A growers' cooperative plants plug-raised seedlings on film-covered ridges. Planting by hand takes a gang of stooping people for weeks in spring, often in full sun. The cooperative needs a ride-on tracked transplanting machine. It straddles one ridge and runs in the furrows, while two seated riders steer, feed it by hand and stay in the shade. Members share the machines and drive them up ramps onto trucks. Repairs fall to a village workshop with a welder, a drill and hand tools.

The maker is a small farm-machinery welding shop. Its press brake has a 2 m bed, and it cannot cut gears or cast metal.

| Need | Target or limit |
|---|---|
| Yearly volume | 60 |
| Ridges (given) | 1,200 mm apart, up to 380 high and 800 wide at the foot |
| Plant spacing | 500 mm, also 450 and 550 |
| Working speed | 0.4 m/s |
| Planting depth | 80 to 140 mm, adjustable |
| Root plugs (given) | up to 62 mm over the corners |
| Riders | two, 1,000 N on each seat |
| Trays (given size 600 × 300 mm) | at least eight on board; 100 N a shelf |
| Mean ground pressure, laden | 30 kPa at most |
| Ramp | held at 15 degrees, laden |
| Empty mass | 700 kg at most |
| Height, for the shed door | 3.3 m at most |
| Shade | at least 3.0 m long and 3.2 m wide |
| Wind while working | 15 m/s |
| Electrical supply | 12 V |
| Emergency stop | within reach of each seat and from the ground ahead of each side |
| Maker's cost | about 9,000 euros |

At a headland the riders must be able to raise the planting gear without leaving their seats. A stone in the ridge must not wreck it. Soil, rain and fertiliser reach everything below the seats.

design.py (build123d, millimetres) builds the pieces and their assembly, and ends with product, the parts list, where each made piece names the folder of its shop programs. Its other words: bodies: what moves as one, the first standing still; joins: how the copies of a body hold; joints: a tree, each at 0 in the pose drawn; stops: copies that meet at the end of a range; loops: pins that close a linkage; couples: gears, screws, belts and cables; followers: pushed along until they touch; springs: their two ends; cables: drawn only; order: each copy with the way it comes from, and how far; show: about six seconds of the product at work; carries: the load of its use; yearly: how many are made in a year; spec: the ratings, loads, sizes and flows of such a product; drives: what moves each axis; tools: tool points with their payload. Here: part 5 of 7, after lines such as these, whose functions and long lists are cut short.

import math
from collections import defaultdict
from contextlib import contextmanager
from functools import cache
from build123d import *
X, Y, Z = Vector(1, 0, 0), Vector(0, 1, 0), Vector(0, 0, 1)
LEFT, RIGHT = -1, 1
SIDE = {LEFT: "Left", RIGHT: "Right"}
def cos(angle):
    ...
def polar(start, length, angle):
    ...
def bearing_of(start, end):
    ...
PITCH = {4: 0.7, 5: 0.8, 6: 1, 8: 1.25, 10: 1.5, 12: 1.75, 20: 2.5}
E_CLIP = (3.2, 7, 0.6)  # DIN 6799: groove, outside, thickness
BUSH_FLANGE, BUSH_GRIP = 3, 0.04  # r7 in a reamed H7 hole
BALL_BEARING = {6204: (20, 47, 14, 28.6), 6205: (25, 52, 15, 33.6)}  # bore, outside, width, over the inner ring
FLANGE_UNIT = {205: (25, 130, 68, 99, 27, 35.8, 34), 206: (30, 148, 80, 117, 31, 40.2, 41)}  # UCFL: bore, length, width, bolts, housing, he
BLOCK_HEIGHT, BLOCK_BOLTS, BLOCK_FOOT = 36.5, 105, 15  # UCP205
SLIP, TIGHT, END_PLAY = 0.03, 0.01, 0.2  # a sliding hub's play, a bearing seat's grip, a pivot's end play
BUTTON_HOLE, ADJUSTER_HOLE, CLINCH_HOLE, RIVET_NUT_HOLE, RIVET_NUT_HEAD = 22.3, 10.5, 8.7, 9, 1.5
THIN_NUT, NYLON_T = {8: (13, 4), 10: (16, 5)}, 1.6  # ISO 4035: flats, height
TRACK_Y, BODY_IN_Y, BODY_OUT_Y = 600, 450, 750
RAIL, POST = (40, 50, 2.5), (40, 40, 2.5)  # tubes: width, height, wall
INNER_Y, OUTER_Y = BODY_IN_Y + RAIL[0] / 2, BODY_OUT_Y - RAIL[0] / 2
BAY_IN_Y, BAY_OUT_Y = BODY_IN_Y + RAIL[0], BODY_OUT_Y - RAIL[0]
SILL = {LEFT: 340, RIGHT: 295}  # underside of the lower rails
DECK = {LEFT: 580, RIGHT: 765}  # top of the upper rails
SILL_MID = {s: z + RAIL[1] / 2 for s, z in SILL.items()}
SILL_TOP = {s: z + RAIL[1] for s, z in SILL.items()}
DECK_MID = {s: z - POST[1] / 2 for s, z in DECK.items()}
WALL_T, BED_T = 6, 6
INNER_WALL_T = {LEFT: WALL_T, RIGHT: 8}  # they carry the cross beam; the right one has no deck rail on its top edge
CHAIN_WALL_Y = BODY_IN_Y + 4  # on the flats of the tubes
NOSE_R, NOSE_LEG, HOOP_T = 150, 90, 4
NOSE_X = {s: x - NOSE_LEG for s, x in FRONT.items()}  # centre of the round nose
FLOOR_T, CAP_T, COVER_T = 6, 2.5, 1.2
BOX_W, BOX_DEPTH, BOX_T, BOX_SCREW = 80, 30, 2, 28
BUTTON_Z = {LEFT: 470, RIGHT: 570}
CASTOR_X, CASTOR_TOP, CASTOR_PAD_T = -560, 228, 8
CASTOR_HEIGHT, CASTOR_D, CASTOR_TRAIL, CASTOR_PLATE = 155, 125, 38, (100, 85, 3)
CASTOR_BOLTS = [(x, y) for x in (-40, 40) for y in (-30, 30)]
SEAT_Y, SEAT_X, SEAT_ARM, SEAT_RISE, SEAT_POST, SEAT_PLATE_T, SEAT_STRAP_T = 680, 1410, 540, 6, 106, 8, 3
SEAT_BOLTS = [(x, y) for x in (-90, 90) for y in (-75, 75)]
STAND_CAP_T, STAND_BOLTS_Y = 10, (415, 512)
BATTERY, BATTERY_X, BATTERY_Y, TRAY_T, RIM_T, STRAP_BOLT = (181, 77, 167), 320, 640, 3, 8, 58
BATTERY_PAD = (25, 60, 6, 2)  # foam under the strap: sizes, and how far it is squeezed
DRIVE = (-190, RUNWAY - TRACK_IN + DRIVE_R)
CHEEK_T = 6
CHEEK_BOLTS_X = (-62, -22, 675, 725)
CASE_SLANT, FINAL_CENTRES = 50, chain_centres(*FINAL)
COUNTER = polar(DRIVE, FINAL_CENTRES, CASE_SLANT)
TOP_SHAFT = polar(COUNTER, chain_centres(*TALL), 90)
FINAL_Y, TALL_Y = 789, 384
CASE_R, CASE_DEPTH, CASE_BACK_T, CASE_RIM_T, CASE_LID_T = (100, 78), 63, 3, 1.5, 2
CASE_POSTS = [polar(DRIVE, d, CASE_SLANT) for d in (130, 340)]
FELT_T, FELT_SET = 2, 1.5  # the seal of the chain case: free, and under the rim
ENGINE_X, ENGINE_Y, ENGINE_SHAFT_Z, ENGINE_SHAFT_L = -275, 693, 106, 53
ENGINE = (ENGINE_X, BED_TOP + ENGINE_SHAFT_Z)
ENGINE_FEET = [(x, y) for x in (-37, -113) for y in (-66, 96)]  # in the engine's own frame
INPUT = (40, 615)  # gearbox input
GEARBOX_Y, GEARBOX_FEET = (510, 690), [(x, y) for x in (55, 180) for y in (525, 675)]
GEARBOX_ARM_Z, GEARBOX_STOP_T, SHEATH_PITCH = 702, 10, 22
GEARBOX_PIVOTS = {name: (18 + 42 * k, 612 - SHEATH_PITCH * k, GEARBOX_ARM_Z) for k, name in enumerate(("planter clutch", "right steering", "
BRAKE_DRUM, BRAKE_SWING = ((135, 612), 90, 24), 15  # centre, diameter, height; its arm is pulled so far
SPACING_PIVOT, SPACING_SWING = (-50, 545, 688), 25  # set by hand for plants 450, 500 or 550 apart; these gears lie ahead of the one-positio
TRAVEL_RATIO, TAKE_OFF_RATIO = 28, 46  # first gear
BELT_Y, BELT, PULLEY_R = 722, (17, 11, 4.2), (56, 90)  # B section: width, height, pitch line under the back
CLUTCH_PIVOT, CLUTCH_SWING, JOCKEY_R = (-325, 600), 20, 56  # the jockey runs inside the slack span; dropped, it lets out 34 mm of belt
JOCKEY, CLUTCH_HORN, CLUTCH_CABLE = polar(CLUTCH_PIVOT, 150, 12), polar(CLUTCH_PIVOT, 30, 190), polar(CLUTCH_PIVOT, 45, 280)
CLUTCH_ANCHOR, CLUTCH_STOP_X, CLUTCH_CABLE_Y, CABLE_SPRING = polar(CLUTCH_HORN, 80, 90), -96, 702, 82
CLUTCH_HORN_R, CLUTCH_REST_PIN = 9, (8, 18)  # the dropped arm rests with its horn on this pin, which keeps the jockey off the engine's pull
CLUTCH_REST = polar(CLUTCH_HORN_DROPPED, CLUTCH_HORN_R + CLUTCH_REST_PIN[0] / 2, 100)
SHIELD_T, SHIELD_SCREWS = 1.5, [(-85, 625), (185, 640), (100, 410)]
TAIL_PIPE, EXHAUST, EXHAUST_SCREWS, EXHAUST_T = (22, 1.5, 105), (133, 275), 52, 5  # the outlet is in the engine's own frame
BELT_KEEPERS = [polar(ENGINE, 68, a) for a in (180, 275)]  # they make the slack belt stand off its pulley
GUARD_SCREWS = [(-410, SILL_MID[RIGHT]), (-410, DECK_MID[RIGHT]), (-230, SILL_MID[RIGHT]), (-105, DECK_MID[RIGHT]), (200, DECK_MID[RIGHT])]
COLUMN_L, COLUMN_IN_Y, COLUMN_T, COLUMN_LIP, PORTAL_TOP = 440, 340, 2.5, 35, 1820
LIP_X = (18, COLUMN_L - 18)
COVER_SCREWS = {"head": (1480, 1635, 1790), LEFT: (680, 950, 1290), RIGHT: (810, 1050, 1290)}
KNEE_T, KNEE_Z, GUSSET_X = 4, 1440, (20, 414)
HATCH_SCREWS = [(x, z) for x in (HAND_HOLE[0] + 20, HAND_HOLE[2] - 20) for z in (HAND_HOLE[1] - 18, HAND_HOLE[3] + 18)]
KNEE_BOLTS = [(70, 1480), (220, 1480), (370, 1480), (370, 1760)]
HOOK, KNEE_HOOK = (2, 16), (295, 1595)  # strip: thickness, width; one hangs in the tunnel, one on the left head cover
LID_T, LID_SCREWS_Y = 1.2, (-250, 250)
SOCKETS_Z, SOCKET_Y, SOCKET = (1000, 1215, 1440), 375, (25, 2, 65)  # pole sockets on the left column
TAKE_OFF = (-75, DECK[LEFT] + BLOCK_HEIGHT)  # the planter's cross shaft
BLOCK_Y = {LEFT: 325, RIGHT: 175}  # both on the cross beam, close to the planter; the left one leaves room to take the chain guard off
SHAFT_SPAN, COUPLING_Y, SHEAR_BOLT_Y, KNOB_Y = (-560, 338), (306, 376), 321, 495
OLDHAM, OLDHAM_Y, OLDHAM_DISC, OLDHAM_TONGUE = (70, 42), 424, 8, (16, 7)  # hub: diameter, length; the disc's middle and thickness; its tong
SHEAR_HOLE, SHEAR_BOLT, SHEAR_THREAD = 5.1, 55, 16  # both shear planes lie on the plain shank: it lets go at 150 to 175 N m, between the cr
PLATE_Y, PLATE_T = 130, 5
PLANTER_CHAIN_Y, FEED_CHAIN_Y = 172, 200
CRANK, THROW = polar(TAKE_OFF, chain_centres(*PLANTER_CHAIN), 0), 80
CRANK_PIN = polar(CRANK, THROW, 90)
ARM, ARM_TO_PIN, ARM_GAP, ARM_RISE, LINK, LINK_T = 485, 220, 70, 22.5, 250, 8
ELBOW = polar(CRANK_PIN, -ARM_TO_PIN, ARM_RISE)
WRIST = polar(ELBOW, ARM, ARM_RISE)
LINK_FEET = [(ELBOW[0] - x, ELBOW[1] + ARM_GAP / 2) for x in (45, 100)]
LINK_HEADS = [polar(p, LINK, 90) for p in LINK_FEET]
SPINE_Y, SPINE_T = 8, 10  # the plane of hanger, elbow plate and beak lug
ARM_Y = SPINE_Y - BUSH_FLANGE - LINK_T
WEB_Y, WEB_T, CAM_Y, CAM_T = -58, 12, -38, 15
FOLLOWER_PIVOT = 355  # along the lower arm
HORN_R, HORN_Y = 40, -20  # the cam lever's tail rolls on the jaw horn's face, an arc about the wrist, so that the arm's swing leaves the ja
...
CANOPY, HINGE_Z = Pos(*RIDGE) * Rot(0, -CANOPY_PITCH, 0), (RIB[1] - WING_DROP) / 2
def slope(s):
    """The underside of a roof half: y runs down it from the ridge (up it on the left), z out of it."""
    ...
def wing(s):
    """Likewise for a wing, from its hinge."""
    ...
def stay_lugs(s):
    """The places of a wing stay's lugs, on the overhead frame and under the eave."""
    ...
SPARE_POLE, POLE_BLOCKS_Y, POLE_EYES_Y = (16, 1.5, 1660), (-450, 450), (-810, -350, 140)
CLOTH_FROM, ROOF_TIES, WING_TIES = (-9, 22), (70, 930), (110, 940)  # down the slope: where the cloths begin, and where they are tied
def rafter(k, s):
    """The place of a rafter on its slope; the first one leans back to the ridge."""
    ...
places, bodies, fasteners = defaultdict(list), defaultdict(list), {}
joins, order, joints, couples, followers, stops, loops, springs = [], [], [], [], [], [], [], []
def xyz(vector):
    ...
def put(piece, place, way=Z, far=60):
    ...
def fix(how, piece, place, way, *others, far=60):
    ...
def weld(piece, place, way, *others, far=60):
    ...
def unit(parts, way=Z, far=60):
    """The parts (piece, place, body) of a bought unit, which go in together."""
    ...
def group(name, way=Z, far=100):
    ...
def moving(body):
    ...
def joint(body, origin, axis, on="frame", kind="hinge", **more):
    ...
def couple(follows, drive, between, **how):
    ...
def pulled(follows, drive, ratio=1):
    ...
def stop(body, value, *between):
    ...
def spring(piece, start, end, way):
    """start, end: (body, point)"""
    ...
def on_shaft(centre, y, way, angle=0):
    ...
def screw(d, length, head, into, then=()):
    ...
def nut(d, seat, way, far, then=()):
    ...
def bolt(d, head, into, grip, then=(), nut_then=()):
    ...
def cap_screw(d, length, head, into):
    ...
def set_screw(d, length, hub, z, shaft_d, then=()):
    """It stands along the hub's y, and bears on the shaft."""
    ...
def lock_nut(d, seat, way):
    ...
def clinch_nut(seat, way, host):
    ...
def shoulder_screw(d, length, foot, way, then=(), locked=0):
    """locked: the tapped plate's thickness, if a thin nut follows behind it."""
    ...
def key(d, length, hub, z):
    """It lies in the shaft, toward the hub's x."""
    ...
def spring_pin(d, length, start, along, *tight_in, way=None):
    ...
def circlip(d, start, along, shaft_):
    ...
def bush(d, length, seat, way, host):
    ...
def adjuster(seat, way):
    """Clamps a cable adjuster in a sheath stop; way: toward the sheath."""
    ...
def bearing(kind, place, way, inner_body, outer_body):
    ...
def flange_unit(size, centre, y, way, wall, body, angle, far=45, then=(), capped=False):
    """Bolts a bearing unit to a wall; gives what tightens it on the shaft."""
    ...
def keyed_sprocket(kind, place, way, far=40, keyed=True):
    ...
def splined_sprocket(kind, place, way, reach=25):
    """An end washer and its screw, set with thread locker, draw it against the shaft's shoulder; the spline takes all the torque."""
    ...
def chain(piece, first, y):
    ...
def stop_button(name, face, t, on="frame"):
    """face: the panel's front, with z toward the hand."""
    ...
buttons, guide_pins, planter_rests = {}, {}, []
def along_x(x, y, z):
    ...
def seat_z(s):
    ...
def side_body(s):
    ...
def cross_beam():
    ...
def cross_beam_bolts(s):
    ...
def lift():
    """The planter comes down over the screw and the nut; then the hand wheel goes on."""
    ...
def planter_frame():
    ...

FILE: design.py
def feeder(rail):
    box = Pos(DISC_X, -STEP_CENTRES, FEED[1])
    driver = Pos(DISC_X, -STEP_CENTRES, DRIVER_Z) * Rot(0, 0, STEP_ANGLE)
    _, bevel_in, bevel_out = unit([("Bevel box", box), ("Bevel input", box * on_shaft((0, 0), 0, -1, FEED_ANGLE), "feed shaft"),
                                   ("Bevel output", box * Rot(0, 0, STEP_ANGLE), "step driver")], [-Z * 90, X * 300])
    for x, y in BEVEL_SCREWS:
        cap_screw(6, 16, (DISC_X + x, y - STEP_CENTRES, BRIDGE_Z + PLATE_T), -Z)
    with moving("step driver"):
        key(15, 12, driver, DRIVER_T - 7.5)
        arm = put("Step driver", driver, Z, 15)
        set_screw(5, 12, driver, DRIVER_T / 2, 15)
        pin = fix("press", "Dowel pin", driver * Pos(STEP_THROW, 0, 0), Z, arm, far=15)
        put("Step lock", driver * Pos(0, 0, DRIVER_T), Z, 10)
        for x, y in LOCK_SCREWS:
            cap_screw(4, 16, point(driver, x, y, DRIVER_T + LOCK_T), -Z)
    spindle = put("Disc spindle", Pos(DISC_X, 0, BRIDGE_Z + PLATE_T), Z, 20)
    screw(10, 20, (DISC_X, 0, BRIDGE_Z), Z)
    top = Pos(DISC_X, 0, DISC_Z)
    with moving("cup disc"), group("cup disc", Z, 130):
        hub = put("Disc hub", Pos(DISC_X, 0, STEP_Z + STEP_T))
        for z, way in ((STEP_Z + STEP_T, -Z), (DISC_Z, Z)):
            bush(20, 15, (DISC_X, 0, z), way, hub)
        wheel_ = put("Step wheel", Pos(DISC_X, 0, STEP_Z), -Z, 10)
        with group("welded disc", Z, 10):
            disc_ = put("Cup disc", top)
            for a in CUP_ANGLES:
                weld("Flap bracket", top * Rot(0, 0, a) * Pos(CUP_R, HINGE[0], 0), -Z, disc_)
        for x, y in HUB_BOLTS:
            cap_screw(6, 45, point(top, x, y, DISC_T), -Z)
        for k, a in enumerate(CUP_ANGLES):
            cup, body, hangs = top * Rot(0, 0, a) * Pos(CUP_R, 0, 0), f"flap {k + 1}", 90 * (a == 180)
            put("Cup", cup * Pos(0, 0, DISC_T), Z, 20)
            for way in SIDE:
                cap_screw(5, 16, point(cup, way * CUP_EAR, 0, DISC_T + CUP_FOOT), -Z)
                put("Lock nut M5", at(point(cup, way * CUP_EAR, 0, 0), -Z), -Z, 12)
            with moving(body):
                flap = put("Cup flap", cup * Pos(0, *HINGE) * Rot(hangs, 0, 0), -Z, 15)
            axle = cup * at((HINGE_SPAN[1] + END_PLAY, *HINGE), -X, Z)
            hinge_pin = put("Flap pin", axle, direction(cup, X), FLAP_PIN_CLIP + 4)
            for z in (-E_CLIP[2] - 0.05, FLAP_PIN_CLIP + 0.05):
                fix("snap", "E-clip", axle * Pos(0, 0, z), -Z, hinge_pin, far=8)
            joint(body, point(cup, 0, *HINGE), direction(cup, X), "cup disc", range=[-hangs, 90 - hangs], holds_by="load")  # its own weight opens it, and the rail shuts it
            followers.append({"joint": body, "between": [flap, rail], "toward": 1})
    circlip(20, (DISC_X, 0, BRIDGE_Z + PLATE_T + SPINDLE_CLIP + 0.05), Z, spindle)
    joint("feed shaft", spot(FEED, -FEED_CHAIN_Y), -Y, "planter")
    joint("step driver", driver.position, -Z, "planter")
    joint("cup disc", top.position, Z, "planter")
    couple("step driver", "feed shaft", (bevel_out, bevel_in), ratio=1, unit=True)
    followers.append({"joint": "cup disc", "between": [wheel_, pin], "pushed": True})


def crank():
    housing, width = on_shaft(CRANK, HOUSING_Y, 1), BALL_BEARING[6205][2]
    cam = upright(CAM_Y, CAM_Y + CAM_T, CRANK_PIN, CRANK_ANGLE)
    with group("crank unit", [Y * 76, -Z * 400]):
        shell = put("Crank housing", housing)
        inboard = bearing("Crank", housing * Pos(0, 0, HOUSING[2] - width), Y, "crank", None)
        with moving("crank"):
            with group("crank", Y, 150):
                shaft_ = put("Crank shaft", on_shaft(CRANK, CRANK_END_Y + 0.5, 1, CRANK_ANGLE))
                web = weld("Crank web", upright(WEB_Y, WEB_Y + WEB_T, CRANK, CRANK_ANGLE), Y, shaft_, far=20)
                pin = weld("Crank pin", on_shaft(CRANK_PIN, WEB_Y, 1, CRANK_ANGLE), Y, web, far=20)
            put("Bearing spacer", housing * Pos(0, 0, width), -Y, 130)
        outboard = bearing("Crank", housing, -Y, "crank", None)
        for inner, outer in (inboard, outboard):
            joins.extend([[inner, shaft_, "press"], [outer, shell, "press"]])
    for place in CRANK_BOLTS:
        screw(8, 16, spot(place, -PLATE_Y - PLATE_T), Y)
    with moving("crank"):
        key(20, 12, cam, CAM_T / 2)
        cam_ = put("Jaw cam", cam, Y, 60)
        put("Cam spacer", on_shaft(CRANK_PIN, CAM_Y + CAM_T, 1), Y, 45)
    joint("crank", spot(CRANK, 0), -Y, "planter")
    return cam_, pin


def crank_sprockets():
    with moving("crank"):
        put("Sprocket spacer", on_shaft(CRANK, HUB_END_Y, 1), -Y, 65)
        key(25, CRANK_KEY[1], on_shaft(CRANK, CRANK_END_Y + 0.5, 1, CRANK_ANGLE), CRANK_KEY[0])
        sprockets = [keyed_sprocket(kind, on_shaft(CRANK, -y, 1, CRANK_ANGLE), -Y, 60, False) for kind, y in (("Planter sprocket", PLANTER_CHAIN_Y), ("Small sprocket", FEED_CHAIN_Y))]
        put("End washer", on_shaft(CRANK, CRANK_END_Y, -1), -Y, 10)
        screw(8, 20, spot(CRANK, CRANK_END_Y - END_WASHER_T), Y)
    return sprockets


def on_arm(x, z, y):
    """A point of the lower arm's frame."""
    return point(Pos(spot(ELBOW, 0)) * Rot(0, -ARM_RISE, 0), x, y, z)


def lever_roller(body, foot):
    with moving(body):
        roller_ = put("Cam roller", at(foot - Y * 0.1, -Y), -Y, 10)
    shoulder_screw(12, 20, foot, -Y, locked=LINK_T)
    joint(body, foot, -Y, "cam lever")
    return roller_


def linkage(cam, crank_pin):
    back, spine = ARM_Y + LINK_T, SPINE_Y + SPINE_T
    with moving("lower arm"), group("lower arm", Y, 25):
        lower = put("Lower arm", upright(ARM_Y, back, ELBOW, ARM_RISE))
        bush(20, PIN_BUSH_L, spot(CRANK_PIN, ARM_Y), -Y, lower)
        for place in (ELBOW, WRIST):
            bush(12, 12, spot(place, back), Y, lower)
        face = ARM_Y - BUSH_FLANGE
        with moving("cam lever"), group("cam lever", -Y, 20):
            lever = put("Cam lever", upright(face, face - LINK_T, ELBOW, ARM_RISE))
            bush(12, 12, on_arm(FOLLOWER_PIVOT, 0, face), Y, lever)
            spring_pin(4, 24, on_arm(*FOLLOWER_SPRING, face), -Y, lever)
            roller_ = lever_roller("cam roller", on_arm(*CAM_ROLLER, face - LINK_T))
        shoulder_screw(12, 12, on_arm(FOLLOWER_PIVOT, 0, ARM_Y), -Y, locked=LINK_T)
        spring_pin(4, 35, on_arm(*FOLLOWER_ANCHOR, back), -Y, lower)
        ends = [on_arm(*place, face - LINK_T - 8) for place in (FOLLOWER_ANCHOR, FOLLOWER_SPRING)]
        pull = (ends[1] - ends[0]).normalized() * 2
        spring("Return spring", ("lower arm", ends[0] + pull), ("cam lever", ends[1] - pull), -Y)
    with moving("crank"):
        circlip(20, spot(CRANK_PIN, WEB_Y + PIN_CLIP + 0.05), Y, crank_pin)
    with moving("elbow"):
        put("Elbow plate", upright(SPINE_Y, spine), Y, 10)
        shoulder_screw(12, 12, spot(ELBOW, SPINE_Y), -Y, locked=SPINE_T)
    for name, foot, head in zip(("rear link", "front link"), LINK_FEET, LINK_HEADS):
        with moving(name), group(name, Y, 20):
            link_ = put("Swing link", upright(spine + BUSH_FLANGE, spine + BUSH_FLANGE + LINK_T, foot, 90))
            for place in (foot, head):
                bush(12, 12, spot(place, spine + BUSH_FLANGE), -Y, link_)
        shoulder_screw(12, 12, spot(head, spine), Y, locked=SPINE_T)
        with moving("elbow"):
            shoulder_screw(12, 12, spot(foot, spine), Y, locked=SPINE_T)
        joint(name, spot(head, spine), -Y, "planter")
    upper_ends = [polar(place, ARM_GAP, 90) for place in (ELBOW, WRIST)]
    with moving("upper arm"), group("upper arm", -X, 900):
        upper = put("Upper arm", upright(ARM_Y, back, upper_ends[0], ARM_RISE))
        for place in upper_ends:
            bush(12, 12, spot(place, back), Y, upper)
    with moving("elbow"):
        shoulder_screw(12, 12, spot(upper_ends[0], SPINE_Y), -Y, locked=SPINE_T)
    with moving("beak"):
        beak((WRIST, upper_ends[1]))
    with moving("cam lever"):
        tail = lever_roller("jaw roller", on_arm(*FOLLOWER_TAIL, face - LINK_T))
    joint("elbow", spot(LINK_FEET[0], spine), -Y, "rear link")
    joint("lower arm", spot(CRANK_PIN, ARM_Y), -Y, "crank")
    joint("upper arm", spot(upper_ends[0], SPINE_Y), -Y, "elbow")
    joint("beak", spot(WRIST, SPINE_Y), -Y, "lower arm")
    joint("cam lever", on_arm(FOLLOWER_PIVOT, 0, ARM_Y), -Y, "lower arm", range=[0, 7])
    for between, place, y in ((("front link", "elbow"), LINK_FEET[1], spine), (("lower arm", "elbow"), ELBOW, SPINE_Y), (("upper arm", "beak"), upper_ends[1], SPINE_Y)):
        loops.append({"between": list(between), "at": xyz(spot(place, y)), "axis": xyz(Y)})
    followers.append({"joint": "cam lever", "between": [roller_, cam], "toward": -1})
    followers.append({"joint": "front jaw", "between": ["Jaw horn-1", tail], "toward": -1})


def jaw_on(name, way):
    """A yoke with its jaw; the front one has the horn that the cam lever pushes. Gives one of its rollers or forks."""
    origin, inside = Pos(spot(BEAK, 0)), YOKE_Y[name]
    half, outside, tip = origin * Rot(0, 0, 90 - 90 * way), inside + YOKE_T, (0, JAW_LUG_Z)
    yoke_ = put(f"{name} yoke", half)
    weld("Jaw", half * Pos(JAW_MOUTH, 0, YOKE_Z) * Rot(0, JAW_TAPER, 0), -Z, yoke_)
    if way < 0:
        bar = weld("Yoke bar", origin * on_shaft(BAR_SEAT, -YOKE_BAR_L / 2, 1), Z, yoke_)
        weld("Jaw horn", upright(HORN_Y, HORN_Y - LINK_T, BEAK), Z, bar)
        studs = {s: weld("Roller stud", origin * on_shaft(tip, s * inside, s), Y * s, yoke_, far=10) for s in SIDE}
        for s, stud in studs.items():
            link_ = put("Jaw bush", origin * on_shaft(tip, s * (outside + END_PLAY + JAW_BARREL), s), Y * s, 15)
            circlip(8, point(origin, *spot(tip, s * (inside + STUD_CLIP + 0.05))), Y * s, stud)
    else:
        for s in SIDE:
            link_ = weld("Jaw fork", origin * upright(s * outside, s * (outside + FORK_T), tip, FORK_ANGLE), Y * s, yoke_, far=10)
    for s in SIDE:
        fix("press", "Jaw bush", origin * on_shaft((way * JAW_PIN[0], JAW_PIN[1]), s * (inside if way < 0 else outside), s * way), Y * s * way, yoke_, far=8)
        weld("Spring stud", origin * on_shaft((way * JAW_STUD[0], JAW_STUD[1]), s * inside, s), Y * s, yoke_, far=10)
    return link_


def beak(pivots):
    origin, fork = Pos(spot(BEAK, 0)), radial(FORK_ANGLE)
    with group("jaw holder", [X * 50, -Z * 500]):
        holder = put("Jaw holder", origin)
        weld("Beak lug", upright(SPINE_Y, SPINE_Y + SPINE_T, BEAK), Z, holder)
        spout = weld("Spout", origin * Pos(0, 0, -SPOUT[2]), -Z, holder)
        weld("Funnel", origin, Z, spout)
    for place in pivots:
        shoulder_screw(12, 12, spot(place, SPINE_Y), -Y, [-Y * 45], SPINE_T)
    links = []
    for name, way in (("Front", -1), ("Rear", 1)):
        body, pivot = f"{name.lower()} jaw", point(origin, way * JAW_PIN[0], 0, JAW_PIN[1])
        with moving(body), group(body, -Z if way < 0 else fork, 120):
            links.append(jaw_on(name, way))
        pin = put("Jaw pin", at(pivot - Y * JAW_PIN_L / 2, Y), Y, JAW_PIN_L + 5)
        for s in SIDE:
            circlip(8, pivot + Y * s * (JAW_PIN_L / 2 + 0.05), Y * s, pin)
        joint(body, pivot, -Y * way, "beak", range=[0, JAW_OPEN])
    with moving("front jaw"):
        for s in SIDE:
            front, rear = (point(origin, way * (JAW_SPRING[0] - 2), s * (YOKE_Y["Rear"] + 12), JAW_SPRING[1]) for way in SIDE)
            spring("Jaw spring", ("front jaw", front), ("rear jaw", rear), Y * s)
    couple("rear jaw", "front jaw", links[::-1], ratio=1)


def press_arm_on(s, wall, pivot):
    side, across, face = SIDE[s].lower(), Y * s, s * (PLATE_Y + PLATE_T)
    body, origin = f"{side} press arm", Pos(spot(PRESS_PIVOT, s * PRESS_Y)) * Rot(0, PRESS_DROOP, 0)
    leg, seat_ = origin * press_leg(s), on_shaft(PRESS_PIVOT, face + s * BUSH_FLANGE, s)
    with moving(body), group(body, across, 55):
        arm = put(f"{SIDE[s]} press arm", origin)
        hub = weld("Press hub", seat_, across, arm)
        bush(20, 15, seat_.position, -across, hub)
        bush(20, 15, point(seat_, 0, 0, PRESS_HUB[1]), across, hub)
        with moving(f"{side} press wheel"):
            put("Press wheel", leg * Pos(0, 0, LINK_T / 2 + 0.1), direction(leg, Z), 20)
        shoulder_screw(12, WHEEL_HUB, point(leg, 0, 0, LINK_T / 2), direction(leg, Z), locked=LINK_T)
        pin = spring_pin(8, 50, spot(PRESS_PIN, s * (PLATE_Y - 2)), across, arm)
    circlip(20, spot(PRESS_PIVOT, s * (PLATE_Y + PRESS_CLIP + 0.05)), across, pivot)
    shoulder_screw(12, 40, spot(PRESS_ANCHOR, face), across)
    nut(10, spot(PRESS_ANCHOR, s * PLATE_Y), -across, 13)
    up = radial(bearing_of(PRESS_PIN, PRESS_ANCHOR))
    spring("Tension spring", ("planter", spot(PRESS_ANCHOR, face + 28 * s) - up * 6), (body, spot(PRESS_PIN, face + 28 * s) + up * 4), across)
    joint(body, origin.position, -Y, "planter", range=[0, PRESS_DROOP + PRESS_RANGE])
    joint(f"{side} press wheel", leg.position, direction(leg, Z), body)
    stop(body, 0, pin, wall)
    return arm

def depth_screw_on(s, arm):
    side, knob = SIDE[s].lower(), Pos(DEPTH_X, s * PRESS_Y, PRESS_PIVOT[1] + DEPTH_TIP + DEPTH_SCREW[1])
    with moving(f"{side} depth"):
        screw_ = put("Depth screw", knob, Z, 30)
    joint(f"{side} depth", knob.position, -Z, "planter", "screw", pitch=PITCH[12], range=[round(360 * mm / PITCH[12]) for mm in DEPTH_RANGE], comes_out=True)
    stop(f"{side} press arm", PRESS_DROOP + PRESS_RANGE, arm, screw_)


def screen_on(s):
    face = PLATE_Y + PLATE_T
    put(f"{SIDE[s]} side screen", upright(s * face, s * (face + COVER_T)), Y * s, 100)
    for place in SCREEN_SCREWS + [WING_SCREW] * (s == LEFT):
        screw(6, 10, spot(place, s * (face + COVER_T)), -Y * s)


def hood_on():
    with group("beak hood", [-Z * 95, X * 400]):
        hood = put("Beak hood", Pos())
        for s in SIDE:
            for place in HOOD_SCREWS:
                clinch_nut(spot(place, s * (PLATE_Y - SHIELD_T)), -Y * s, hood)
    for s in SIDE:
        for place in HOOD_SCREWS:
            screw(6, 12, spot(place, s * (PLATE_Y + PLATE_T)), -Y * s)


def planter():
    body, angle = "planter shaft", TAKE_OFF_ANGLE
    with moving("planter"), group("planter", Z, 700):
        walls, pivots, rail = planter_frame()
        feeder(rail)
        linkage(*crank())
        for s in SIDE:
            screen_on(s)
        arms = {s: press_arm_on(s, walls[s], pivots[s]) for s in SIDE}
        hood_on()
        for s in SIDE:
            depth_screw_on(s, arms[s])
        crank_sprocket, feed_driver = crank_sprockets()
        grubs = [flange_unit(205, TAKE_OFF, s * PLATE_Y, -s, PLATE_T, body, angle) for s in SIDE]
        with moving(body):
            shaft_ = put("Planter shaft", on_shaft(TAKE_OFF, SHAFT_SPAN[0], 1, angle), -Y, 600)
            for grub in grubs:
                set_screw(*grub)
            shaft_sprocket = keyed_sprocket("Planter sprocket", on_shaft(TAKE_OFF, -PLANTER_CHAIN_Y, -1, angle), -Y, 400)
        with moving("feed shaft"):
            hub = on_shaft(FEED, -FEED_CHAIN_Y, 1, FEED_ANGLE)
            key(15, 20, hub, FEED_KEY)
            _, feed_sprocket = unit([("Feed clutch", hub), ("Feed sprocket", hub)], -Y)
            set_screw(6, 16, hub, LIMITER[4], 15)
        couple(body, "crank", (shaft_sprocket, crank_sprocket), belt=chain("Planter chain", CRANK, -PLANTER_CHAIN_Y))
        couple("feed shaft", "crank", (feed_sprocket, feed_driver), belt=chain("Feed chain", CRANK, -FEED_CHAIN_Y))
        put("Chain shoe", upright(-SHOE_Y, -SHOE_Y - SHOE[2], SHOE_POST, FEED_SLANT), -Y, 30)
        screw(6, 25, spot(SHOE_POST, -SHOE_Y - SHOE[2]), Y)
        for s in SIDE:
            ring = on_shaft(TAKE_OFF, s * (BLOCK_Y[s] + BLOCK_RING), -s, angle)
            unit([("Pillow block", Pos(TAKE_OFF[0], s * BLOCK_Y[s], DECK[LEFT]), "frame"), ("Pillow block ring", ring, body)], Y * s, 270)
            with moving(body):
                set_screw(6, 6, ring, FLANGE_UNIT[205][5] - GRUB_END, 25)
        with moving(body):
            knob = put("Timing knob", on_shaft(TAKE_OFF, -KNOB_Y, -1, angle), -Y, 70)
            spring_pin(6, 40, spot(TAKE_OFF, -KNOB_Y - 12) - radial(angle) * 20, radial(angle), knob, shaft_)
    for s in SIDE:
        for x, _ in circle_of(BLOCK_BOLTS, 2, 0, TAKE_OFF):
            bolt(10, (x, s * BLOCK_Y[s], DECK[LEFT] + BLOCK_FOOT), -Z, BLOCK_FOOT + POST[1])
        with moving("lift nut"):
            pin = shoulder_screw(12, 12, (LIFT_X, s * LIFT_BAR_L / 2, TAKE_OFF[1]), Y * s)
    planter_rests.extend([walls[RIGHT], pin])
    with moving("planter"):
        with group("chain guard", [-Y * 82, X * 120, -Z * 420, X * 1400]):
            lid_ = put("Chain guard lid", upright(-GUARD_Y[1], -GUARD_Y[1] - GUARD_T))
            rim = weld("Chain guard rim", upright(-GUARD_Y[0], -GUARD_Y[1]), Y, lid_)
            for y, z in GUARD_NOSE_SCREWS:
                clinch_nut((GUARD_FRONT + GUARD_T / 2, y, z), X, rim)
        for place in GUARD_POSTS:
            screw(6, 12, spot(place, -GUARD_Y[1] - GUARD_T), Y)
        put("Chain guard nose", Pos(), -X, 80)
        for y, z in GUARD_NOSE_SCREWS:
            screw(6, 10, (GUARD_FRONT - 1.5 * GUARD_T, y, z), X)
    joint(body, spot(TAKE_OFF, 0), -Y)


# ---------------------------------------------------------------- engine, gearbox and chains
def keyed_pulley(piece, centre):
    hub = on_shaft(centre, BELT_Y, 1, 0)
    copy = put(piece, hub, Y, 45)
    set_screw(6, 10, hub, PULLEY_SCREW_Z, 20)
    return copy


def engine():
    place, silencer = Pos(engine_point(0, 0, 0)) * Rot(0, 0, 90), ENGINE_Y + SILENCER_X
    shells = [(piece, place) for piece in ("Engine", "Fan cover", "Recoil starter", "Air cleaner", "Fuel tank")]
    unit([*shells, ("Engine shaft", on_shaft(ENGINE, ENGINE_Y - 28, 1), "engine")], Y, 400)
    for x, y in ENGINE_FEET:
        bolt(8, engine_point(x, y, -BED_T), Z, BED_T + 15, [-X * 170, -Z * 60] if y < 0 else ())
    with group("tail pipe", Y):
        flange = put("Tail pipe flange", on_shaft(OUTLET, silencer, 1, 90))
        weld("Tail pipe", on_shaft(OUTLET, silencer, 1), Y, flange)
    for y, z in EXHAUST_HOLES:
        screw(6, 12, engine_point(SILENCER_X + EXHAUST_T, y, z), -Y)
    joint("engine", spot(ENGINE, ENGINE_Y), Y)


CABLE_EYE = spot(CLUTCH_CABLE, CLUTCH_CABLE_Y) + X * 8  # the arm's edge, where the spring hooks


def belt_clutch():
    flange = ENGINE_Y + LINK_T
    face, stop_ = flange + BUSH_FLANGE + LINK_T, Vector(CLUTCH_STOP_X, CLUTCH_CABLE_Y, CLUTCH_CABLE[1])
    put("Belt shield", Pos(), Y, 120)
    for place in SHIELD_SCREWS:
        screw(6, 10, spot(place, GEARBOX_Y[1] + SHIELD_T), -Y)
    with group("belt clutch", Y, 80):
        plate_ = put("Clutch plate", upright(ENGINE_Y, flange))
        weld("Sheath stop", at(stop_ - Z * STOP_OUT, -X, Z), Z, plate_, far=20)
        adjuster(stop_, X)
        spring_pin(4, 35, spot(CLUTCH_ANCHOR, ENGINE_Y), Y, plate_)
        rest = spring_pin(*CLUTCH_REST_PIN, spot(CLUTCH_REST, ENGINE_Y), Y, plate_)
        with moving("clutch arm"), group("clutch arm", Y, 60):
            arm = put("Clutch arm", upright(face - LINK_T, face))
            bush(12, 12, spot(CLUTCH_PIVOT, face - LINK_T), -Y, arm)
            spring_pin(4, 24, spot(CLUTCH_HORN, face - LINK_T), Y, arm)
            unit([("Jockey hub", on_shaft(JOCKEY, face, 1)), ("Jockey pulley", on_shaft(JOCKEY, face, 1), "jockey")], Y, 20)
            screw(10, 35, spot(JOCKEY, face + 22), -Y)
            lock_nut(10, spot(JOCKEY, face - LINK_T), -Y)
            spring("Cable spring", ("clutch arm", CABLE_EYE), ("clutch arm", CABLE_EYE + X * CABLE_SPRING), -Y)
            put("Cable end", at(CABLE_EYE + X * CABLE_SPRING, X), X, 15)
        shoulder_screw(12, 12, spot(CLUTCH_PIVOT, flange), Y, locked=LINK_T)
        spring("Return spring", ("frame", spot(CLUTCH_ANCHOR, face + 8) - Z * 2), ("clutch arm", spot(CLUTCH_HORN, face + 8) + Z * 2), Y)
    for place in ENGINE_BOLTS:
        screw(8, 20, spot(place, flange), -Y)
    joint("clutch arm", spot(CLUTCH_PIVOT, face), -Y, range=[-CLUTCH_SWING, 0])
    stop("clutch arm", -CLUTCH_SWING, arm, rest)
    joint("jockey", spot(JOCKEY, BELT_Y), Y, "clutch arm")


ARM_RANGE = {name: BRAKE_SWING if name == "brake" else ARM_SWING for name in GEARBOX_PIVOTS}
ARM_SET = {name: LEVER_SET.get(CONTROLS[name][0], 0) * swing / LEVER_SWING for name, swing in ARM_RANGE.items()}
GEARBOX_ARMS = {name: Pos(*pivot) * Rot(0, 0, -ARM_SET[name]) for name, pivot in GEARBOX_PIVOTS.items()}


def sheath_spring_on(name, case):
    """It lies in series with the cable, and takes up the rest of the lever's stroke and the wear of the linings."""
    body, seat_ = f"{name} plunger", SHEATH_SEATS[name]
    spring("Sheath spring", ("frame", seat_), (body, seat_ + X * SHEATH_SPRING), X)
    with moving(body):
        plunger = put("Sheath plunger", at(seat_, X), X, 70)
        clip = circlip(PLUNGER[0], seat_ - X * GEARBOX_STOP_T, -X, plunger)
    joint(body, seat_, -X, kind="slide", range=[0, SHEATH_TRAVEL], holds_by="load")
    stop(body, 0, clip, case)
    stop(body, SHEATH_TRAVEL, plunger, case)


def power_unit():
    coupling = on_shaft(TAKE_OFF, COUPLING_Y[0], 1, TAKE_OFF_ANGLE + 90)
    take_off = on_shaft(TAKE_OFF, GEARBOX_Y[0] + 30, -1, TAKE_OFF_ANGLE)
    driving, driven_hub = on_shaft(TAKE_OFF, OLDHAM_Y, 1, TAKE_OFF_ANGLE), on_shaft(TAKE_OFF, OLDHAM_Y, -1, TAKE_OFF_ANGLE + 90)
    with group("gearbox", Y, 420):
        case, right, left, driven, off, spacing, *_ = unit([
            ("Gearbox", Pos()), ("Gearbox right output", on_shaft(COUNTER, TRACK_Y + 1, 1, COUNTER_ANGLE), "right output"),
            ("Gearbox left output", on_shaft(COUNTER, TRACK_Y - 1, -1, COUNTER_ANGLE), "left output"), ("Gearbox input", on_shaft(INPUT, GEARBOX_Y[0] + 12, 1), "gearbox input"),
            ("Gearbox take-off", take_off, "planter shaft"), ("Gearbox arm", Pos(*SPACING_PIVOT), "spacing arm"), *[("Gearbox arm", place, f"{name} arm") for name, place in GEARBOX_ARMS.items()]])
        for name in SPRUNG:
            sheath_spring_on(name, case)
        with moving("planter shaft"):
            key(25, 25, driving, OLDHAM_KEY)
            unit([("Coupling hub", driving), ("Coupling disc", driving), ("Coupling hub", driven_hub)], -Y, 40)
            with group("shear coupling", -Y, 40):
                put("Coupling stub", coupling * Pos(0, 0, STUB_Y[0] - COUPLING_Y[0]))
                for y in STUB_KEYS_Y:
                    key(25, 25, coupling, y - COUPLING_Y[0])
                put("Shear coupling", coupling, -Y, 40)
                set_screw(6, 10, coupling, COUPLING_SCREW, 25)
            for hub in (driving, driven_hub):
                set_screw(6, 10, hub, OLDHAM_KEY, 25)
    with moving("planter shaft"):
        for piece, way, far in (("Shear bolt", direction(coupling, Y), SHEAR_BOLT + 1), ("Lock nut M5", -direction(coupling, Y), 12)):
            put(piece, at(spot(TAKE_OFF, SHEAR_BOLT_Y) + way * COUPLING_D / 2, way), way, far)
    for x, y in GEARBOX_FEET:
        screw(10, 20, (x, y, SILL_TOP[RIGHT]), Z)
    engine()
    belt_clutch()
    pulleys = []
    for body, piece, centre in (("engine", "Engine pulley", ENGINE), ("gearbox input", "Gearbox pulley", INPUT)):
        with moving(body):
            key(20, 25, on_shaft(centre, BELT_Y, 1), 6)
            pulleys.append(keyed_pulley(piece, centre))
    belt = put("V-belt", on_shaft((0, 0), BELT_Y, -1), "wound")  # endless: it is laid on with the jockey dropped and its two keepers out
    for place in BELT_KEEPERS:
        shoulder_screw(8, 40, spot(place, ENGINE_Y + LINK_T), Y)
    joint("gearbox input", spot(INPUT, TRACK_Y), Y)
    couple("gearbox input", "planter shaft", (driven, off), ratio=TAKE_OFF_RATIO, unit=True)
    couple("engine", "gearbox input", pulleys, belt=belt)
    for body, copy in (("right output", right), ("left output", left)):
        joint(body, spot(COUNTER, TRACK_Y), -Y)
        couple(body, "gearbox input", (copy, driven), ratio=1 / TRAVEL_RATIO, unit=True)
    for name, turn in ARM_SET.items():
        joint(f"{name} arm", GEARBOX_ARMS[name].position, -Z, range=[-turn, ARM_RANGE[name] - turn])
    joint("spacing arm", SPACING_PIVOT, -Z, range=[-SPACING_SWING, SPACING_SWING], holds_by=[spacing, case])


def column_on(s):
    across = Y * s
    with group(f"{SIDE[s].lower()} column", [-across * 78, Z * 1600]):
        leg = put(f"{SIDE[s]} column", Pos(0, s * COLUMN_IN_Y, 0))
        for z in SOCKETS_Z if s == LEFT else ():
            weld("Pole socket", Pos(-SOCKET[0] / 2, -SOCKET_Y, z), -X, leg)
        for x in LIP_X:
            for z in COVER_SCREWS[s] + COVER_SCREWS["head"]:
                clinch_nut((x, s * (BODY_IN_Y - COLUMN_T), z), -across, leg)
        for y in STAY_ARM_BOLTS_Y if s == LEFT else ():
            clinch_nut((COLUMN_T, -y, STAY_ARM_Z[1]), X, leg)
    for x in LIP_X:
        inward = X * (330 - x)
        bolt(10, (x, s * BAY_IN_Y, SILL_MID[s]), -across, RAIL[0] + COLUMN_T, [inward, -Z * 45], [inward])
        bolt(10, (x, s * BAY_IN_Y, DECK_MID[s]), -across, POST[0] + COLUMN_T, (), [inward])
    return leg


def portal():
    grubs = [flange_unit(205, COUNTER, -y - WALL_T, -1, WALL_T, "countershaft", COUNTER_ANGLE) for y in (BODY_IN_Y, BAY_OUT_Y)]
    with moving("countershaft"):
        put("Countershaft", on_shaft(COUNTER, -COUNTER_FROM, -1, COUNTER_ANGLE), -Y, 400)
        for grub in grubs:
            set_screw(*grub, [Y * (-40 if grub is grubs[0] else -10)])
    lower = {}
    for s, body in ((LEFT, "countershaft"), (RIGHT, "left output")):
        leg = column_on(s)
        with moving(body):
            lower[s] = splined_sprocket("Column wheel", on_shaft(COUNTER, s * TALL_Y, s, COUNTER_ANGLE), [-Y * s * 31, Z * 1500], 50)
        fix("snap", "Hole plug", on_shaft(COUNTER, s * COLUMN_IN_Y, -s), -Y * s, leg, far=12)
    with group("top beam", Z, 420):
        beam = put("Top beam", Pos(0, 0, BEAM_Z))
        for x in LIP_X:
            for y in LID_SCREWS_Y:
                clinch_nut((x, y, PORTAL_TOP - COLUMN_T), -Z, beam)
        weld("Actuator lug", upright(-WALL_T / 2, WALL_T / 2), -Z, beam)
        for s in SIDE:
            knee = weld("Knee plate", upright(s * BEAM_HALF, s * COLUMN_IN_Y), Y * s, beam)
            for x in GUSSET_X:
                weld("Knee gusset", at((x + WALL_T * (s > 0), s * BEAM_HALF, BEAM_Z), -X * s, -Y * s), -Z, beam, knee, far=300)
    grubs = []
    for s in SIDE:
        for place in KNEE_BOLTS:
            bolt(10, spot(place, s * BEAM_HALF), Y * s, KNEE_T + COLUMN_T)
        grubs.append(flange_unit(205, TOP_SHAFT, s * BEAM_HALF, -s, KNEE_T + COLUMN_T, "portal shaft", TOP_ANGLE, then=[X * 30]))
    put("Hook", at(spot(KNEE_HOOK, BEAM_HALF), -Y), -Y)
    bolt(6, spot(KNEE_HOOK, BEAM_HALF - HOOK[0]), Y, HOOK[0] + KNEE_T + COLUMN_T)
    with moving("portal shaft"):
        put("Portal shaft", on_shaft(TOP_SHAFT, -TOP_SHAFT_Y, 1, TOP_ANGLE), -Y, 2 * TOP_SHAFT_Y)
        for grub in grubs:
            set_screw(*grub)
        upper = {s: splined_sprocket("Portal sprocket", on_shaft(TOP_SHAFT, s * TALL_Y, -s, TOP_ANGLE), Y * s) for s in SIDE}
    joint("portal shaft", spot(TOP_SHAFT, 0), -Y)
    joint("countershaft", spot(COUNTER, -TRACK_Y), -Y)
    couple("portal shaft", "left output", (upper[RIGHT], lower[RIGHT]), belt=chain("Tall chain", COUNTER, TALL_Y))
    couple("countershaft", "portal shaft", (lower[LEFT], upper[LEFT]), belt=chain("Tall chain", COUNTER, -TALL_Y))


def power_lift():
    """The planter lies on the pins of the hand wheel's bar or on those of the actuator's yoke, whichever stand higher."""
    slant, top, half = bearing_of(ACTUATOR_TOP, LIFT_YOKE), spot(ACTUATOR_TOP, 0), Y * ACTUATOR_EYE[1] / 2
    down, eye = radial(slant), polar(ACTUATOR_TOP, ACTUATOR_OUT, slant)
    place = at(top, down, Y.cross(down))
    with moving("lift rod"), group("power lift", [-Z * 40, X * 350]):
        unit([("Lift actuator", place, "lift actuator"), ("Lift actuator rod", place)])
        with group("lift yoke", down):
            yoke_ = put("Lift yoke", on_shaft(LIFT_YOKE, -LIFT_BAR_L / 2, 1))
            weld("Lift link", upright(-WALL_T / 2, WALL_T / 2, eye, slant), Y, yoke_, far=LIFT_BAR_L)
        bolt(12, spot(eye, 0) + half, -Y, ACTUATOR_EYE[1])
    with moving("lift actuator"):
        shoulder_screw(12, ACTUATOR_EYE[1], top + half, -Y)
        nut(10, top + half, Y, 20)
    with moving("lift rod"):
        _, pin = (shoulder_screw(12, 12, spot(LIFT_YOKE, s * LIFT_BAR_L / 2), Y * s) for s in SIDE)
    joint("lift actuator", top, Y, range=[0, ACTUATOR_SWING])
    joint("lift rod", spot(eye, 0), -down, "lift actuator", "slide", range=[0, ACTUATOR_STROKE])
    couple("lift actuator", "lift rod", (pin, planter_rests[0]), ratio=ACTUATOR_SWING / ACTUATOR_STROKE)
    followers.append({"joint": "planter", "between": [*planter_rests, pin], "toward": -1})


def final_drive(s, driver):
    side, across, back = SIDE[s].lower(), Y * s, BODY_OUT_Y + CASE_BACK_T
    with group(f"{side} chain case back", across, 50):
        case = put("Chain case back", upright(s * BODY_OUT_Y, s * back))
        for place in CASE_POSTS:
            weld("Chain case post", on_shaft(place, s * back, s), across, case)
    for x in CHEEK_BOLTS_X[:2]:
        bolt(10, (x, s * back, SILL_MID[s]), -across, CASE_BACK_T + RAIL[0] + CHEEK_T)
    fix("glue", "Chain case felt", upright(s * back, s * (back + FELT_T)), across, case)
    with moving(f"{side} track"):
        wheel_ = splined_sprocket("Final wheel", on_shaft(DRIVE, s * FINAL_Y, -s, DRIVE_ANGLE), across)
    with moving(driver):
        pinion = splined_sprocket("Final pinion", on_shaft(COUNTER, s * FINAL_Y, -s, COUNTER_ANGLE), across)
    couple(f"{side} track", driver, (wheel_, pinion), belt=chain("Final chain", DRIVE, s * FINAL_Y))
    with group(f"{side} chain case", across, 60):
        lid = put("Chain case lid", upright(s * (back + CASE_DEPTH), s * (back + CASE_DEPTH + CASE_LID_T)))
        weld("Chain case rim", upright(s * (back + FELT_SET), s * (back + CASE_DEPTH), DRIVE, CASE_SLANT), -across, lid)
    for place in CASE_POSTS:
        screw(6, 12, spot(place, s * (back + CASE_DEPTH + CASE_LID_T)), -across)


# ---------------------------------------------------------------- guides, castors, seats, levers, electrics
def ridge_guide(s):
    side, across, droop = SIDE[s].lower(), Y * s, GUIDE_DROOP[s]
    rod_place = at(spot(GUIDE_PIVOT[s], 0), radial(droop + 90) * s, radial(droop))
    front = polar(GUIDE_PIVOT[s], -GUIDE_REACH, droop)
    with moving(f"{side} guide"):
        rod = put("Guide rod", rod_place, across, 240)
        cross_pin = lambda x, y: spring_pin(4, 30, point(rod_place, x, y, -15 * s), direction(rod_place, Z) * s, rod, way=-direction(rod_place, Z) * s)
        *_, outer_end = [cross_pin(*GUIDE_PINS[k]) for k in (0, 1, 3)]
    face = CLAMP_Y + CLAMP_PLATE
    with moving(f"{side} guide clamp"):
        with group(f"{side} guide clamp", -across, 90):
            clamp = put("Guide clamp", at(spot(front, s * CLAMP_Y), across, Z))
            weld("Guide bracket", upright(s * face, s * (face + LINK_T), front), -across, clamp, far=20)
            for piece, place in (("Guide wheel", GUIDE_WHEEL), ("Guide roller", GUIDE_ROLLER)):
                axle, body = spot(front, s * (face + LINK_T)) + spot(place, 0), f"{side} {piece.lower()}"
                with moving(body):
                    put(piece, at(axle + across * 0.1, across), across, 20)
                shoulder_screw(12, WHEEL_HUB, axle, across, locked=LINK_T)
                joint(body, axle, -Y, f"{side} guide clamp")
        set_bolt, _ = (screw(10, 20, spot(front, s * (CLAMP_Y + y)) + Z * (GUIDE_D / 2 + 20), -Z) for y in CLAMP_SCREWS)
    with moving(f"{side} guide"):
        inner_end = cross_pin(*GUIDE_PINS[2])
    joint(f"{side} guide", spot(GUIDE_PIVOT[s], s * TRACK_Y), Y, range=[0, GUIDE_RISE[s]], holds_by="load")
    joint(f"{side} guide clamp", spot(front, s * CLAMP_Y), across, f"{side} guide", "slide", range=list(CLAMP_RANGE), holds_by=[set_bolt, rod])
    for value, pin in zip((0, GUIDE_RISE[s]), guide_pins[s]):
        stop(f"{side} guide", value, rod, pin)
    for value, pin in zip(CLAMP_RANGE, (inner_end, outer_end)):
        stop(f"{side} guide clamp", value, clamp, pin)


def castor(s):
    side, top = SIDE[s].lower(), Pos(CASTOR_X, s * TRACK_Y, CASTOR_TOP)
    axle = top * on_shaft(CASTOR_AXLE, -21.8, 1)
    unit([("Castor plate", top), ("Castor fork", top, f"{side} castor"), ("Castor wheel", axle, f"{side} castor wheel")], -Z, 20)
    for x, y in CASTOR_BOLTS:
        screw(8, 12, point(top, x, y, -CASTOR_PLATE[2]), Z, [Y * y])
    joint(f"{side} castor", top.position, Z)
    joint(f"{side} castor wheel", axle.position, -Y, f"{side} castor")


def nose(s):
    side, centre = SIDE[s], Pos(NOSE_X[s], s * TRACK_Y, 0)
    put(f"{side} nose cover", centre, -X, 320)
    for x, z in cover_screws(s):
        for way in SIDE:
            screw(6, 12, point(centre, x, way * (NOSE_R + COVER_T), z), -Y * way)
    box = centre * Pos(-NOSE_R - BOX_DEPTH, 0, 0)
    with group(f"{side.lower()} button box", -X, 80):
        put(f"{side} button box", box)
        stop_button(f"{side.lower()} stop button", at(point(box, 0, 0, BUTTON_Z[s]), -X, Y), BOX_T)
    for z, into in ((DECK[s] + CAP_T + BOX_T, -Z), (SILL[s] - FLOOR_T - BOX_T, Z)):
        screw(6, 10, point(centre, BOX_SCREW_X, 0, z), into)


def seat(s):
    top = Pos(SEAT_X, s * SEAT_Y, seat_z(s))
    put("Seat", top * Pos(0, 0, SEAT_PLATE_T))
    for x, y in SEAT_BOLTS:
        screw(8, 16, point(top, x, y, 0), Z)


def detent_of(name):
    """On the lever's front face, with z toward its lug."""
    return at((LEVERS_X[name] - LEVER_T / 2, CONSOLE_FACE + LEVER_OUT + DETENT[0], LEVER_Z + DETENT[1]), -X)


def lever_on(name, gate):
    """Its bolt is screwed into the lug, and locked where the lever runs free, or where the disc spring gives 2.7 N m of friction."""
    middle, free, pull = Vector(LEVERS_X[name], CONSOLE_FACE + LEVER_OUT, LEVER_Z), name in LATCHED, LEVER_SET.get(name, 0)
    piece, length = {"main clutch": ("Clutch lever", CLUTCH_LEVER_L), "gear": ("Gear lever", LEVER_L), "throttle": ("Throttle lever", LEVER_L)}.get(name, ("Lever", SPRUNG_LEVER_L))
    front, back, ends = middle - X * LEVER_T / 2, middle + X * LEVER_T / 2, [-pull, LEVER_SWING - pull]
    place = Pos(front) * Rot(pull - LEAN, 0, 0) * at((0, 0, 0), X, Y)
    with moving(name):
        lever = put(piece, place, {"turn": {"at": xyz(middle), "axis": xyz(X), "angle": LEAN - pull}, "from": xyz(-Z), "travel": length})
        fix("press", "Lever grip", place * at((0, length - 50, LEVER_T / 2), Y, X), direction(place, Y), lever)
    put("Nylon washer", at(front, -X), Y, 30)
    washer = put("Nylon washer" if free else "Disc spring", at(back + X * END_PLAY * free, X), X, 10)
    screw(8, 25, back + X * (NYLON_T + END_PLAY if free else DISC_SPRING_H), -X)
    lock_nut(8, front - X * (NYLON_T + LINK_T), -X)
    joint(name, middle, X, range=ends, holds_by="hand" if free else [washer, lever], **({"after": {f"{name} latch": -LATCH_SWING}} if free and pull else {}))
    for value in ends:
        stop(name, value, lever, gate)
    if name == "gear":
        put("Ball plunger", detent_of(name), -X, 12)
    if name == "main clutch":
        put("Clutch switch", detent_of(name) * Pos(0, 0, SENSOR_GAP), -X, 12)
        put("Thin nut M8x1", detent_of(name) * Pos(0, 0, NYLON_T + LINK_T), -X, 20)
        pulled("clutch arm", name, CLUTCH_SWING / LEVER_SWING)  # 16 mm of the cable's 34; its spring takes 11
        pulled("brake arm", name, BRAKE_SWING / LEVER_SWING)
    elif name != "throttle":  # its cable ends in the engine's governor
        pulled(f"{name} arm", name, ARM_SWING / LEVER_SWING)
    return lever


def latch_on(name, gate):
    body, pivot, swung = f"{name} latch", Pos(0, CONSOLE_FACE, GATE_TOP) * Pos(*latch_pivot(name)), LATCH_SWING * (name in LEVER_SET)
    pin = spring_pin(4, 12, point(pivot, *LATCH_STOP, -GATE_T), Z, gate)
    for z in (0, NYLON_T):
        put("Nylon washer", pivot * Pos(0, 0, z), Z, 10)
    with moving(body):
        latch = put("Lever latch", pivot * Pos(0, 0, LATCH_Z) * Rot(0, 0, LATCH_SWING - swung - 90), Z, 10)
    washer = put("Wave washer", pivot * Pos(0, 0, LATCH_Z + LATCH_T), Z, 10)
    shoulder_screw(8, 10, pivot.position, Z)
    nut(6, pivot.position - Z * GATE_T, -Z, 8)
    joint(body, pivot.position, -Z, range=[-swung, LATCH_SWING - swung], holds_by=[washer, latch], **({} if swung else {"after": {name: LEVER_SWING}}))
    stop(body, -swung, latch, pin)
    return latch

def console():
    face = CONSOLE_FACE
    with group("console", [Y * 30, Z * 600]):
        with group("welded console"):
            panel = put("Console", upright(-BODY_IN_Y, face))
            for name, x in LEVERS_X.items():
                weld({"main clutch": "Switch lug", "gear": "Detent lug"}.get(name, "Lever lug"), at((x - LEVER_T / 2 - NYLON_T - LINK_T, face + LEVER_OUT, LEVER_Z), X, Y), Y, panel)
            gate = weld("Lever gate", Pos(0, face, GATE_Z), Z, panel)
        for name in LEVERS:
            if name not in LATCHED:
                lever_on(name, gate)
            elif name in LEVER_SET:
                stop(f"{name} latch", 0, lever_on(name, gate), latch_on(name, gate))
            else:
                stop(f"{name} latch", LATCH_SWING, latch_on(name, gate), lever_on(name, gate))
        with group("sheath bar", Y):
            put("Sheath bar", Pos(0, face, STOP_BAR_Z))
            for x, y in SHEATHS:
                adjuster(Vector(x, face + y, STOP_BAR_Z - STOP_T), -Z)
        for x in STOP_BAR_BOLTS:
            bolt(8, (x, -BODY_IN_Y, STOP_BAR_BOLT_Z), Y, CONSOLE_T + STOP_T)
        stop_button("seat stop button", Pos(CONSOLE_BUTTON[0], face + CONSOLE_BUTTON[1], GATE_TOP), GATE_T)
        lock = Pos(CONSOLE_KEY[0], face + CONSOLE_KEY[1], GATE_TOP)
        put("Key switch", lock, Z, 45)
        put("Key switch nut", lock * Pos(0, 0, -GATE_T - 6), -Z, 40)
        toggle = Pos(CONSOLE_TOGGLE[0], face + CONSOLE_TOGGLE[1], GATE_Z)
        put("Lift switch", toggle, [-Z * 40, Y * 60])
        put("Lift switch nut", toggle * Pos(0, 0, GATE_T), Z, 40)
    for x in CONSOLE_BOLTS_X:
        bolt(8, (x, face, CONSOLE_Z), -Y, CONSOLE_T + POST[0])


def gadget(piece, centre, s):
    face = BODY_IN_Y + INNER_WALL_T[s]
    put(piece, on_shaft(centre, s * face, s), Y * s, 20)
    for place in circle_of(80, 2, 0, centre):
        screw(6, 10, spot(place, s * (face + 3)), -Y * s)


def electrics():
    tray = Pos(BATTERY_X, -BATTERY_Y, SILL_TOP[LEFT] + TRAY_T)
    for piece, centre in GADGETS.items():
        gadget(piece, centre, LEFT)
    stop_button("right seat stop button", Pos(*RIGHT_BUTTON), GATE_T)
    put("Battery", tray, Z, 220)  # later it comes out through the side bay, tipped on its flank
    with group("battery strap", Z, 220):
        strap = put("Battery strap", tray * Pos(0, 0, RIM_T))
        fix("glue", "Battery pad", tray * Pos(0, 0, BATTERY[2] - BATTERY_PAD[3]), -Z, strap, far=10)
    for way in SIDE:
        screw(6, 10, point(tray, 0, way * STRAP_BOLT, RIM_T + 2), -Z)
    return tray


def belt_guard():
    face = BODY_OUT_Y + RIVET_NUT_HEAD
    for x, z in GUARD_SCREWS:
        fix("crimp", "Rivet nut", at((x, BODY_OUT_Y, z), Y), Y, "Right outer sill-1" if z == SILL_MID[RIGHT] else "Right outer deck rail-1", far=15)
    put("Belt guard", upright(face, face + COVER_T), Y)
    for place in GUARD_SCREWS:
        screw(6, 20, spot(place, face + COVER_T), -Y)


def covers():
    face = CHAIN_WALL_Y + 2 * COVER_T
    put("Chain hatch", upright(face - COVER_T, face), [Y * 50, X * 300])
    for place in HATCH_SCREWS:
        screw(6, 10, spot(place, face), -Y, [Y * 50, X * 300])
    for s in SIDE:
        for piece, screws in ((f"{SIDE[s]} column cover", COVER_SCREWS[s]), ("Head cover", COVER_SCREWS["head"])):
            put(piece, upright(s * BODY_IN_Y, s * (BODY_IN_Y + COVER_T)), *((Y * s, 20) if piece == "Head cover" else (Z, 1250)))
            for x in LIP_X:
                for z in screws:
                    seat_, hooked = Vector(x, s * (BODY_IN_Y + COVER_T), z), (s, x, z) == (LEFT, LIP_X[0], COVER_SCREWS["head"][1])
                    if hooked:
                        put("Hook", at(seat_, -Y), -Y)
                    screw(6, 12 if hooked else 10, seat_ - Y * HOOK[0] * hooked, -Y * s)


def lid():
    put("Portal lid", Pos(0, 0, PORTAL_TOP), Z, 30)
    for x in LIP_X:
        for y in LID_SCREWS_Y:
            screw(6, 10, (x, y, PORTAL_TOP + LID_T), -Z)


# ---------------------------------------------------------------- racks, overhead frame, canopy
def tray_of_seedlings(place, way, shelf):
    with group(f"tray {len(places['Seedlings']) + 1}", way):
        tray = put("Seedling tray", place)
        fix("rests", "Seedlings", place * Pos(0, 0, TRAY[2]), Z, tray, far=10)  # they are rooted in it
    joins.append([tray, shelf, "rests"])


def tie(place, tube_, cloth):
    fix("tie", "Cable tie", place, "tied", tube_, cloth)


def rack(s):
    side, across, z = SIDE[s], Y * s, DECK[s] + RAIL[1] / 2
    with group(f"{side.lower()} rack", [Z * 10, across * 600]):
        shelves = [put("Shelf", Pos(0, s * RACK_MID_Y, RACK_Z[s]))]
        posts = []
        for piece, start, x, post_x in zip(("Front bearer", "Rear bearer"), BEARER_FROM_Y, BEARER_X, (RACK_X[0] + RACK_POST[0] / 2, RACK_X[1] - RACK_POST[0] / 2)):
            bearer_ = weld(piece, at((x, s * start, z), across, X), -Z, shelves[0])
            for y in (RACK_Y[0] + RACK_POST[1] / 2, RACK_Y[1] - RACK_POST[1] / 2):
                posts.append(weld("Stayed rack post" if s == LEFT and not posts else "Rack post", Pos(post_x, s * y, RACK_Z[s]), Z, bearer_, shelves[0]))
        shelves += [weld("Shelf", Pos(0, s * RACK_MID_Y, RACK_Z[s] + k * SHELF_PITCH), Z, *posts, far=RACK_H) for k in range(1, SHELVES)]
    for y, nut_way in ((INNER_Y, [X * 200] if s == RIGHT else [-Y * 130, -X * 380]), (OUTER_Y, [Y * 60] * (s == RIGHT))):
        bolt(8, (BEARER_X[0], s * y, RACK_Z[s]), -Z, RAIL[1] + POST[1], (), nut_way)
    for y in STAND_BOLTS_Y:
        screw(8, 60, (BEARER_X[1], s * y, RACK_Z[s]), -Z, [-X * 60])
    if s == LEFT:
        put("Rack stay", Pos(), [-X * 200])
        for y in STAY_ARM_BOLTS_Y:
            screw(6, 12, (-STAY_ARM_T, -y, STAY_ARM_Z[1]), X)
        for z in STAY_ARM_Z:
            bolt(6, (STAY_ARM_END[0], STAY_ARM_T - RACK_Y[0], z), -Y, STAY_ARM_T + RACK_POST[1])
    middle = Pos(RACK_X[0], s * RACK_MID_Y, RACK_Z[s] + RACK_H / 2)
    sack = put(f"{side} sack screen", middle, "tied")
    for way, post in zip(SIDE, posts):
        for z in SIDE:
            tie(middle * at((RACK_POST[0] / 2, way * s * (SACK_W - RACK_POST[1]) / 2, z * SACK_TIES), Z, Y), post, sack)
    return shelves


def overhead_frame():
    """It is welded and painted on the floor, and lowered over the portal."""
    with group("overhead frame", Z, 200):
        members = overhead_weldment()
    for y in (s * y for s in SIDE for y in ANGLE_BOLTS_Y):
        bolt(10, (-ANGLE[2], y, ANGLE_BOLT_Z), X, ANGLE[2] + COLUMN_T)
        put("Washer M10", at((COLUMN_L, y, ANGLE_BOLT_Z), X), -Z, 35)
        bolt(10, (COLUMN_L + SHIM_T + ANGLE[2], y, ANGLE_BOLT_Z), -X, ANGLE[2] + SHIM_T + COLUMN_T)
    return members


def overhead_weldment():
    half = ROOF_TUBE[0] / 2
    angles = [put("Roof angle", at((x, 0, ROOF_Z), Y * way, X * way), X * way) for x, way in ((0, -1), (COLUMN_L + SHIM_T, 1))]
    sides = {s: weld("Roof side rail", along_x(ROOF_X[0], s * ROOF_MID_Y, ROOF_MID_Z), Z, *angles) for s in SIDE}
    ends = [weld("Roof end rail", at((x, half - ROOF_MID_Y, ROOF_MID_Z), Y, X), Z, *sides.values()) for x in POSTS_X]
    inner = {s: weld("Roof inner rail", along_x(POSTS_X[0] + half, s * ROOF_INNER_Y, ROOF_MID_Z), Z, *ends, *angles) for s in SIDE}
    for x in ROOF_TIES_X:
        weld("Roof tie", at((x, half - ROOF_INNER_Y, ROOF_MID_Z), Y, X), Z, *inner.values())
    blocks = [weld("Pole block", at((POSTS_X[0], y - 55, ROOF_TOP + RIB[1] / 2), Y, X), Z, ends[0]) for y in POLE_BLOCKS_Y]
    for y in POLE_EYES_Y:
        weld("Pole eye", upright(y, y + LINK_T, (POSTS_X[0], ROOF_TOP)), Z, ends[0])
    weld("Front pole", at((POSTS_X[0], -SPARE_POLE[2] / 2, ROOF_TOP + RIB[1] + SPARE_POLE[0] / 2), Y), Y, *blocks, far=SPARE_POLE[2])
    purlins = {}
    for s in SIDE:
        posts = [weld(f"{SIDE[s]} {end} canopy post", Pos(x, s * ROOF_MID_Y, ROOF_TOP), Z, sides[s]) for end, x in zip(("front", "rear"), POSTS_X)]
        purlins[s] = weld("Purlin", slope(s) * along_x(-CANOPY_L / 2, s * PURLIN, -half), Z, *posts)
        weld("Stay lug", stay_lugs(s)[0], Z, sides[s])
    rafters = {s: [weld("Rafter" if k else "Hip rafter", slope(s) * rafter(k, s), Z, purlins[s]) for k in range(RIBS)] for s in SIDE}
    ridge = CANOPY * along_x(HIP - CANOPY_L / 2, 0, -RIDGE_POLE[0] / 2 / cos(CANOPY_SLOPE))
    pole = weld("Ridge pole", ridge, -Z, *rafters[LEFT], *rafters[RIGHT])
    for z, way in ((0, -Z), (CANOPY_L - HIP, Z)):
        fix("press", "Tube plug", ridge * at(Z * z, way), direction(ridge, way), pole, far=13)
    return sides, inner, rafters


def cloth_on(place, s):
    return place * Pos(0, 0, RIB[1] + CLOTH_T * (s == LEFT)) * Rot(180 * (s == LEFT), 0, 0)


def canopy(s, rafters):
    """A wing folds down for the road once its stay and hinge bolts are loosened; here it is bolted fast"""
    side, axis = SIDE[s], direction(CANOPY, X)
    with group(f"{side.lower()} wing", direction(wing(s), Y * s), 60):
        rails = [put("Wing rail", wing(s) * along_x(-CANOPY_L / 2, s * WING_RAILS[0], -EAVE_TUBE[1] / 2))]
        ribs = [weld("Wing rib", wing(s) * at((x + RIB[0], -RIB_END * s, RIB[1] / 2), Y * s, -X * s), Z, rails[0]) for x in RIBS_X]
        rails.append(weld("Wing rail", wing(s) * along_x(-CANOPY_L / 2, s * WING_RAILS[1], -EAVE_TUBE[1] / 2), -Z, *ribs))
        weld("Stay lug", stay_lugs(s)[1], -Z, rails[1])
    for x in RIBS_X[1:]:
        bolt(6, point(slope(s), x - RIB[0] / 2, s * WING_HINGE, HINGE_Z), axis, 2 * RIB[0])
    low, high = (point(lug, 0, STAY_LUG, 0) for lug in stay_lugs(s))
    put(f"{side} wing stay", at(low + axis * (4 + RIB[0] / 2) - (high - low).normalized() * STAY_END, high - low, axis), axis, 30)
    for end in (low, high):
        bolt(6, end, axis, 4 + RIB[0])
    cloth = put("Wing cloth", cloth_on(wing(s), s), "tied")
    for x, rib in zip(RIBS_X, ribs):
        for y in WING_TIES:
            tie(wing(s) * at((x + RIB[0], s * y, RIB[1] / 2), Y, -X), rib, cloth)
    cloth = put("Roof cloth", cloth_on(slope(s), s), "tied")
    for k, rib in enumerate(rafters):
        for y in ROOF_TIES:
            tie(slope(s) * rafter(k, s) * Pos(0, 0, y), rib, cloth)


side_body(LEFT)
cross_beam()
cross_beam_bolts(LEFT)
side_body(RIGHT)
cross_beam_bolts(RIGHT)
lift()
gadget("Ignition relay", IGNITION_RELAY, RIGHT)
power_unit()
portal()
power_lift()
final_drive(LEFT, "countershaft")
final_drive(RIGHT, "right output")
BATTERY_TRAY = electrics()
console()
for s in SIDE:
    castor(s)
    ridge_guide(s)
    nose(s)
    seat(s)
covers()
SIDE_RAILS, INNER_RAILS, RAFTERS = overhead_frame()
lid()
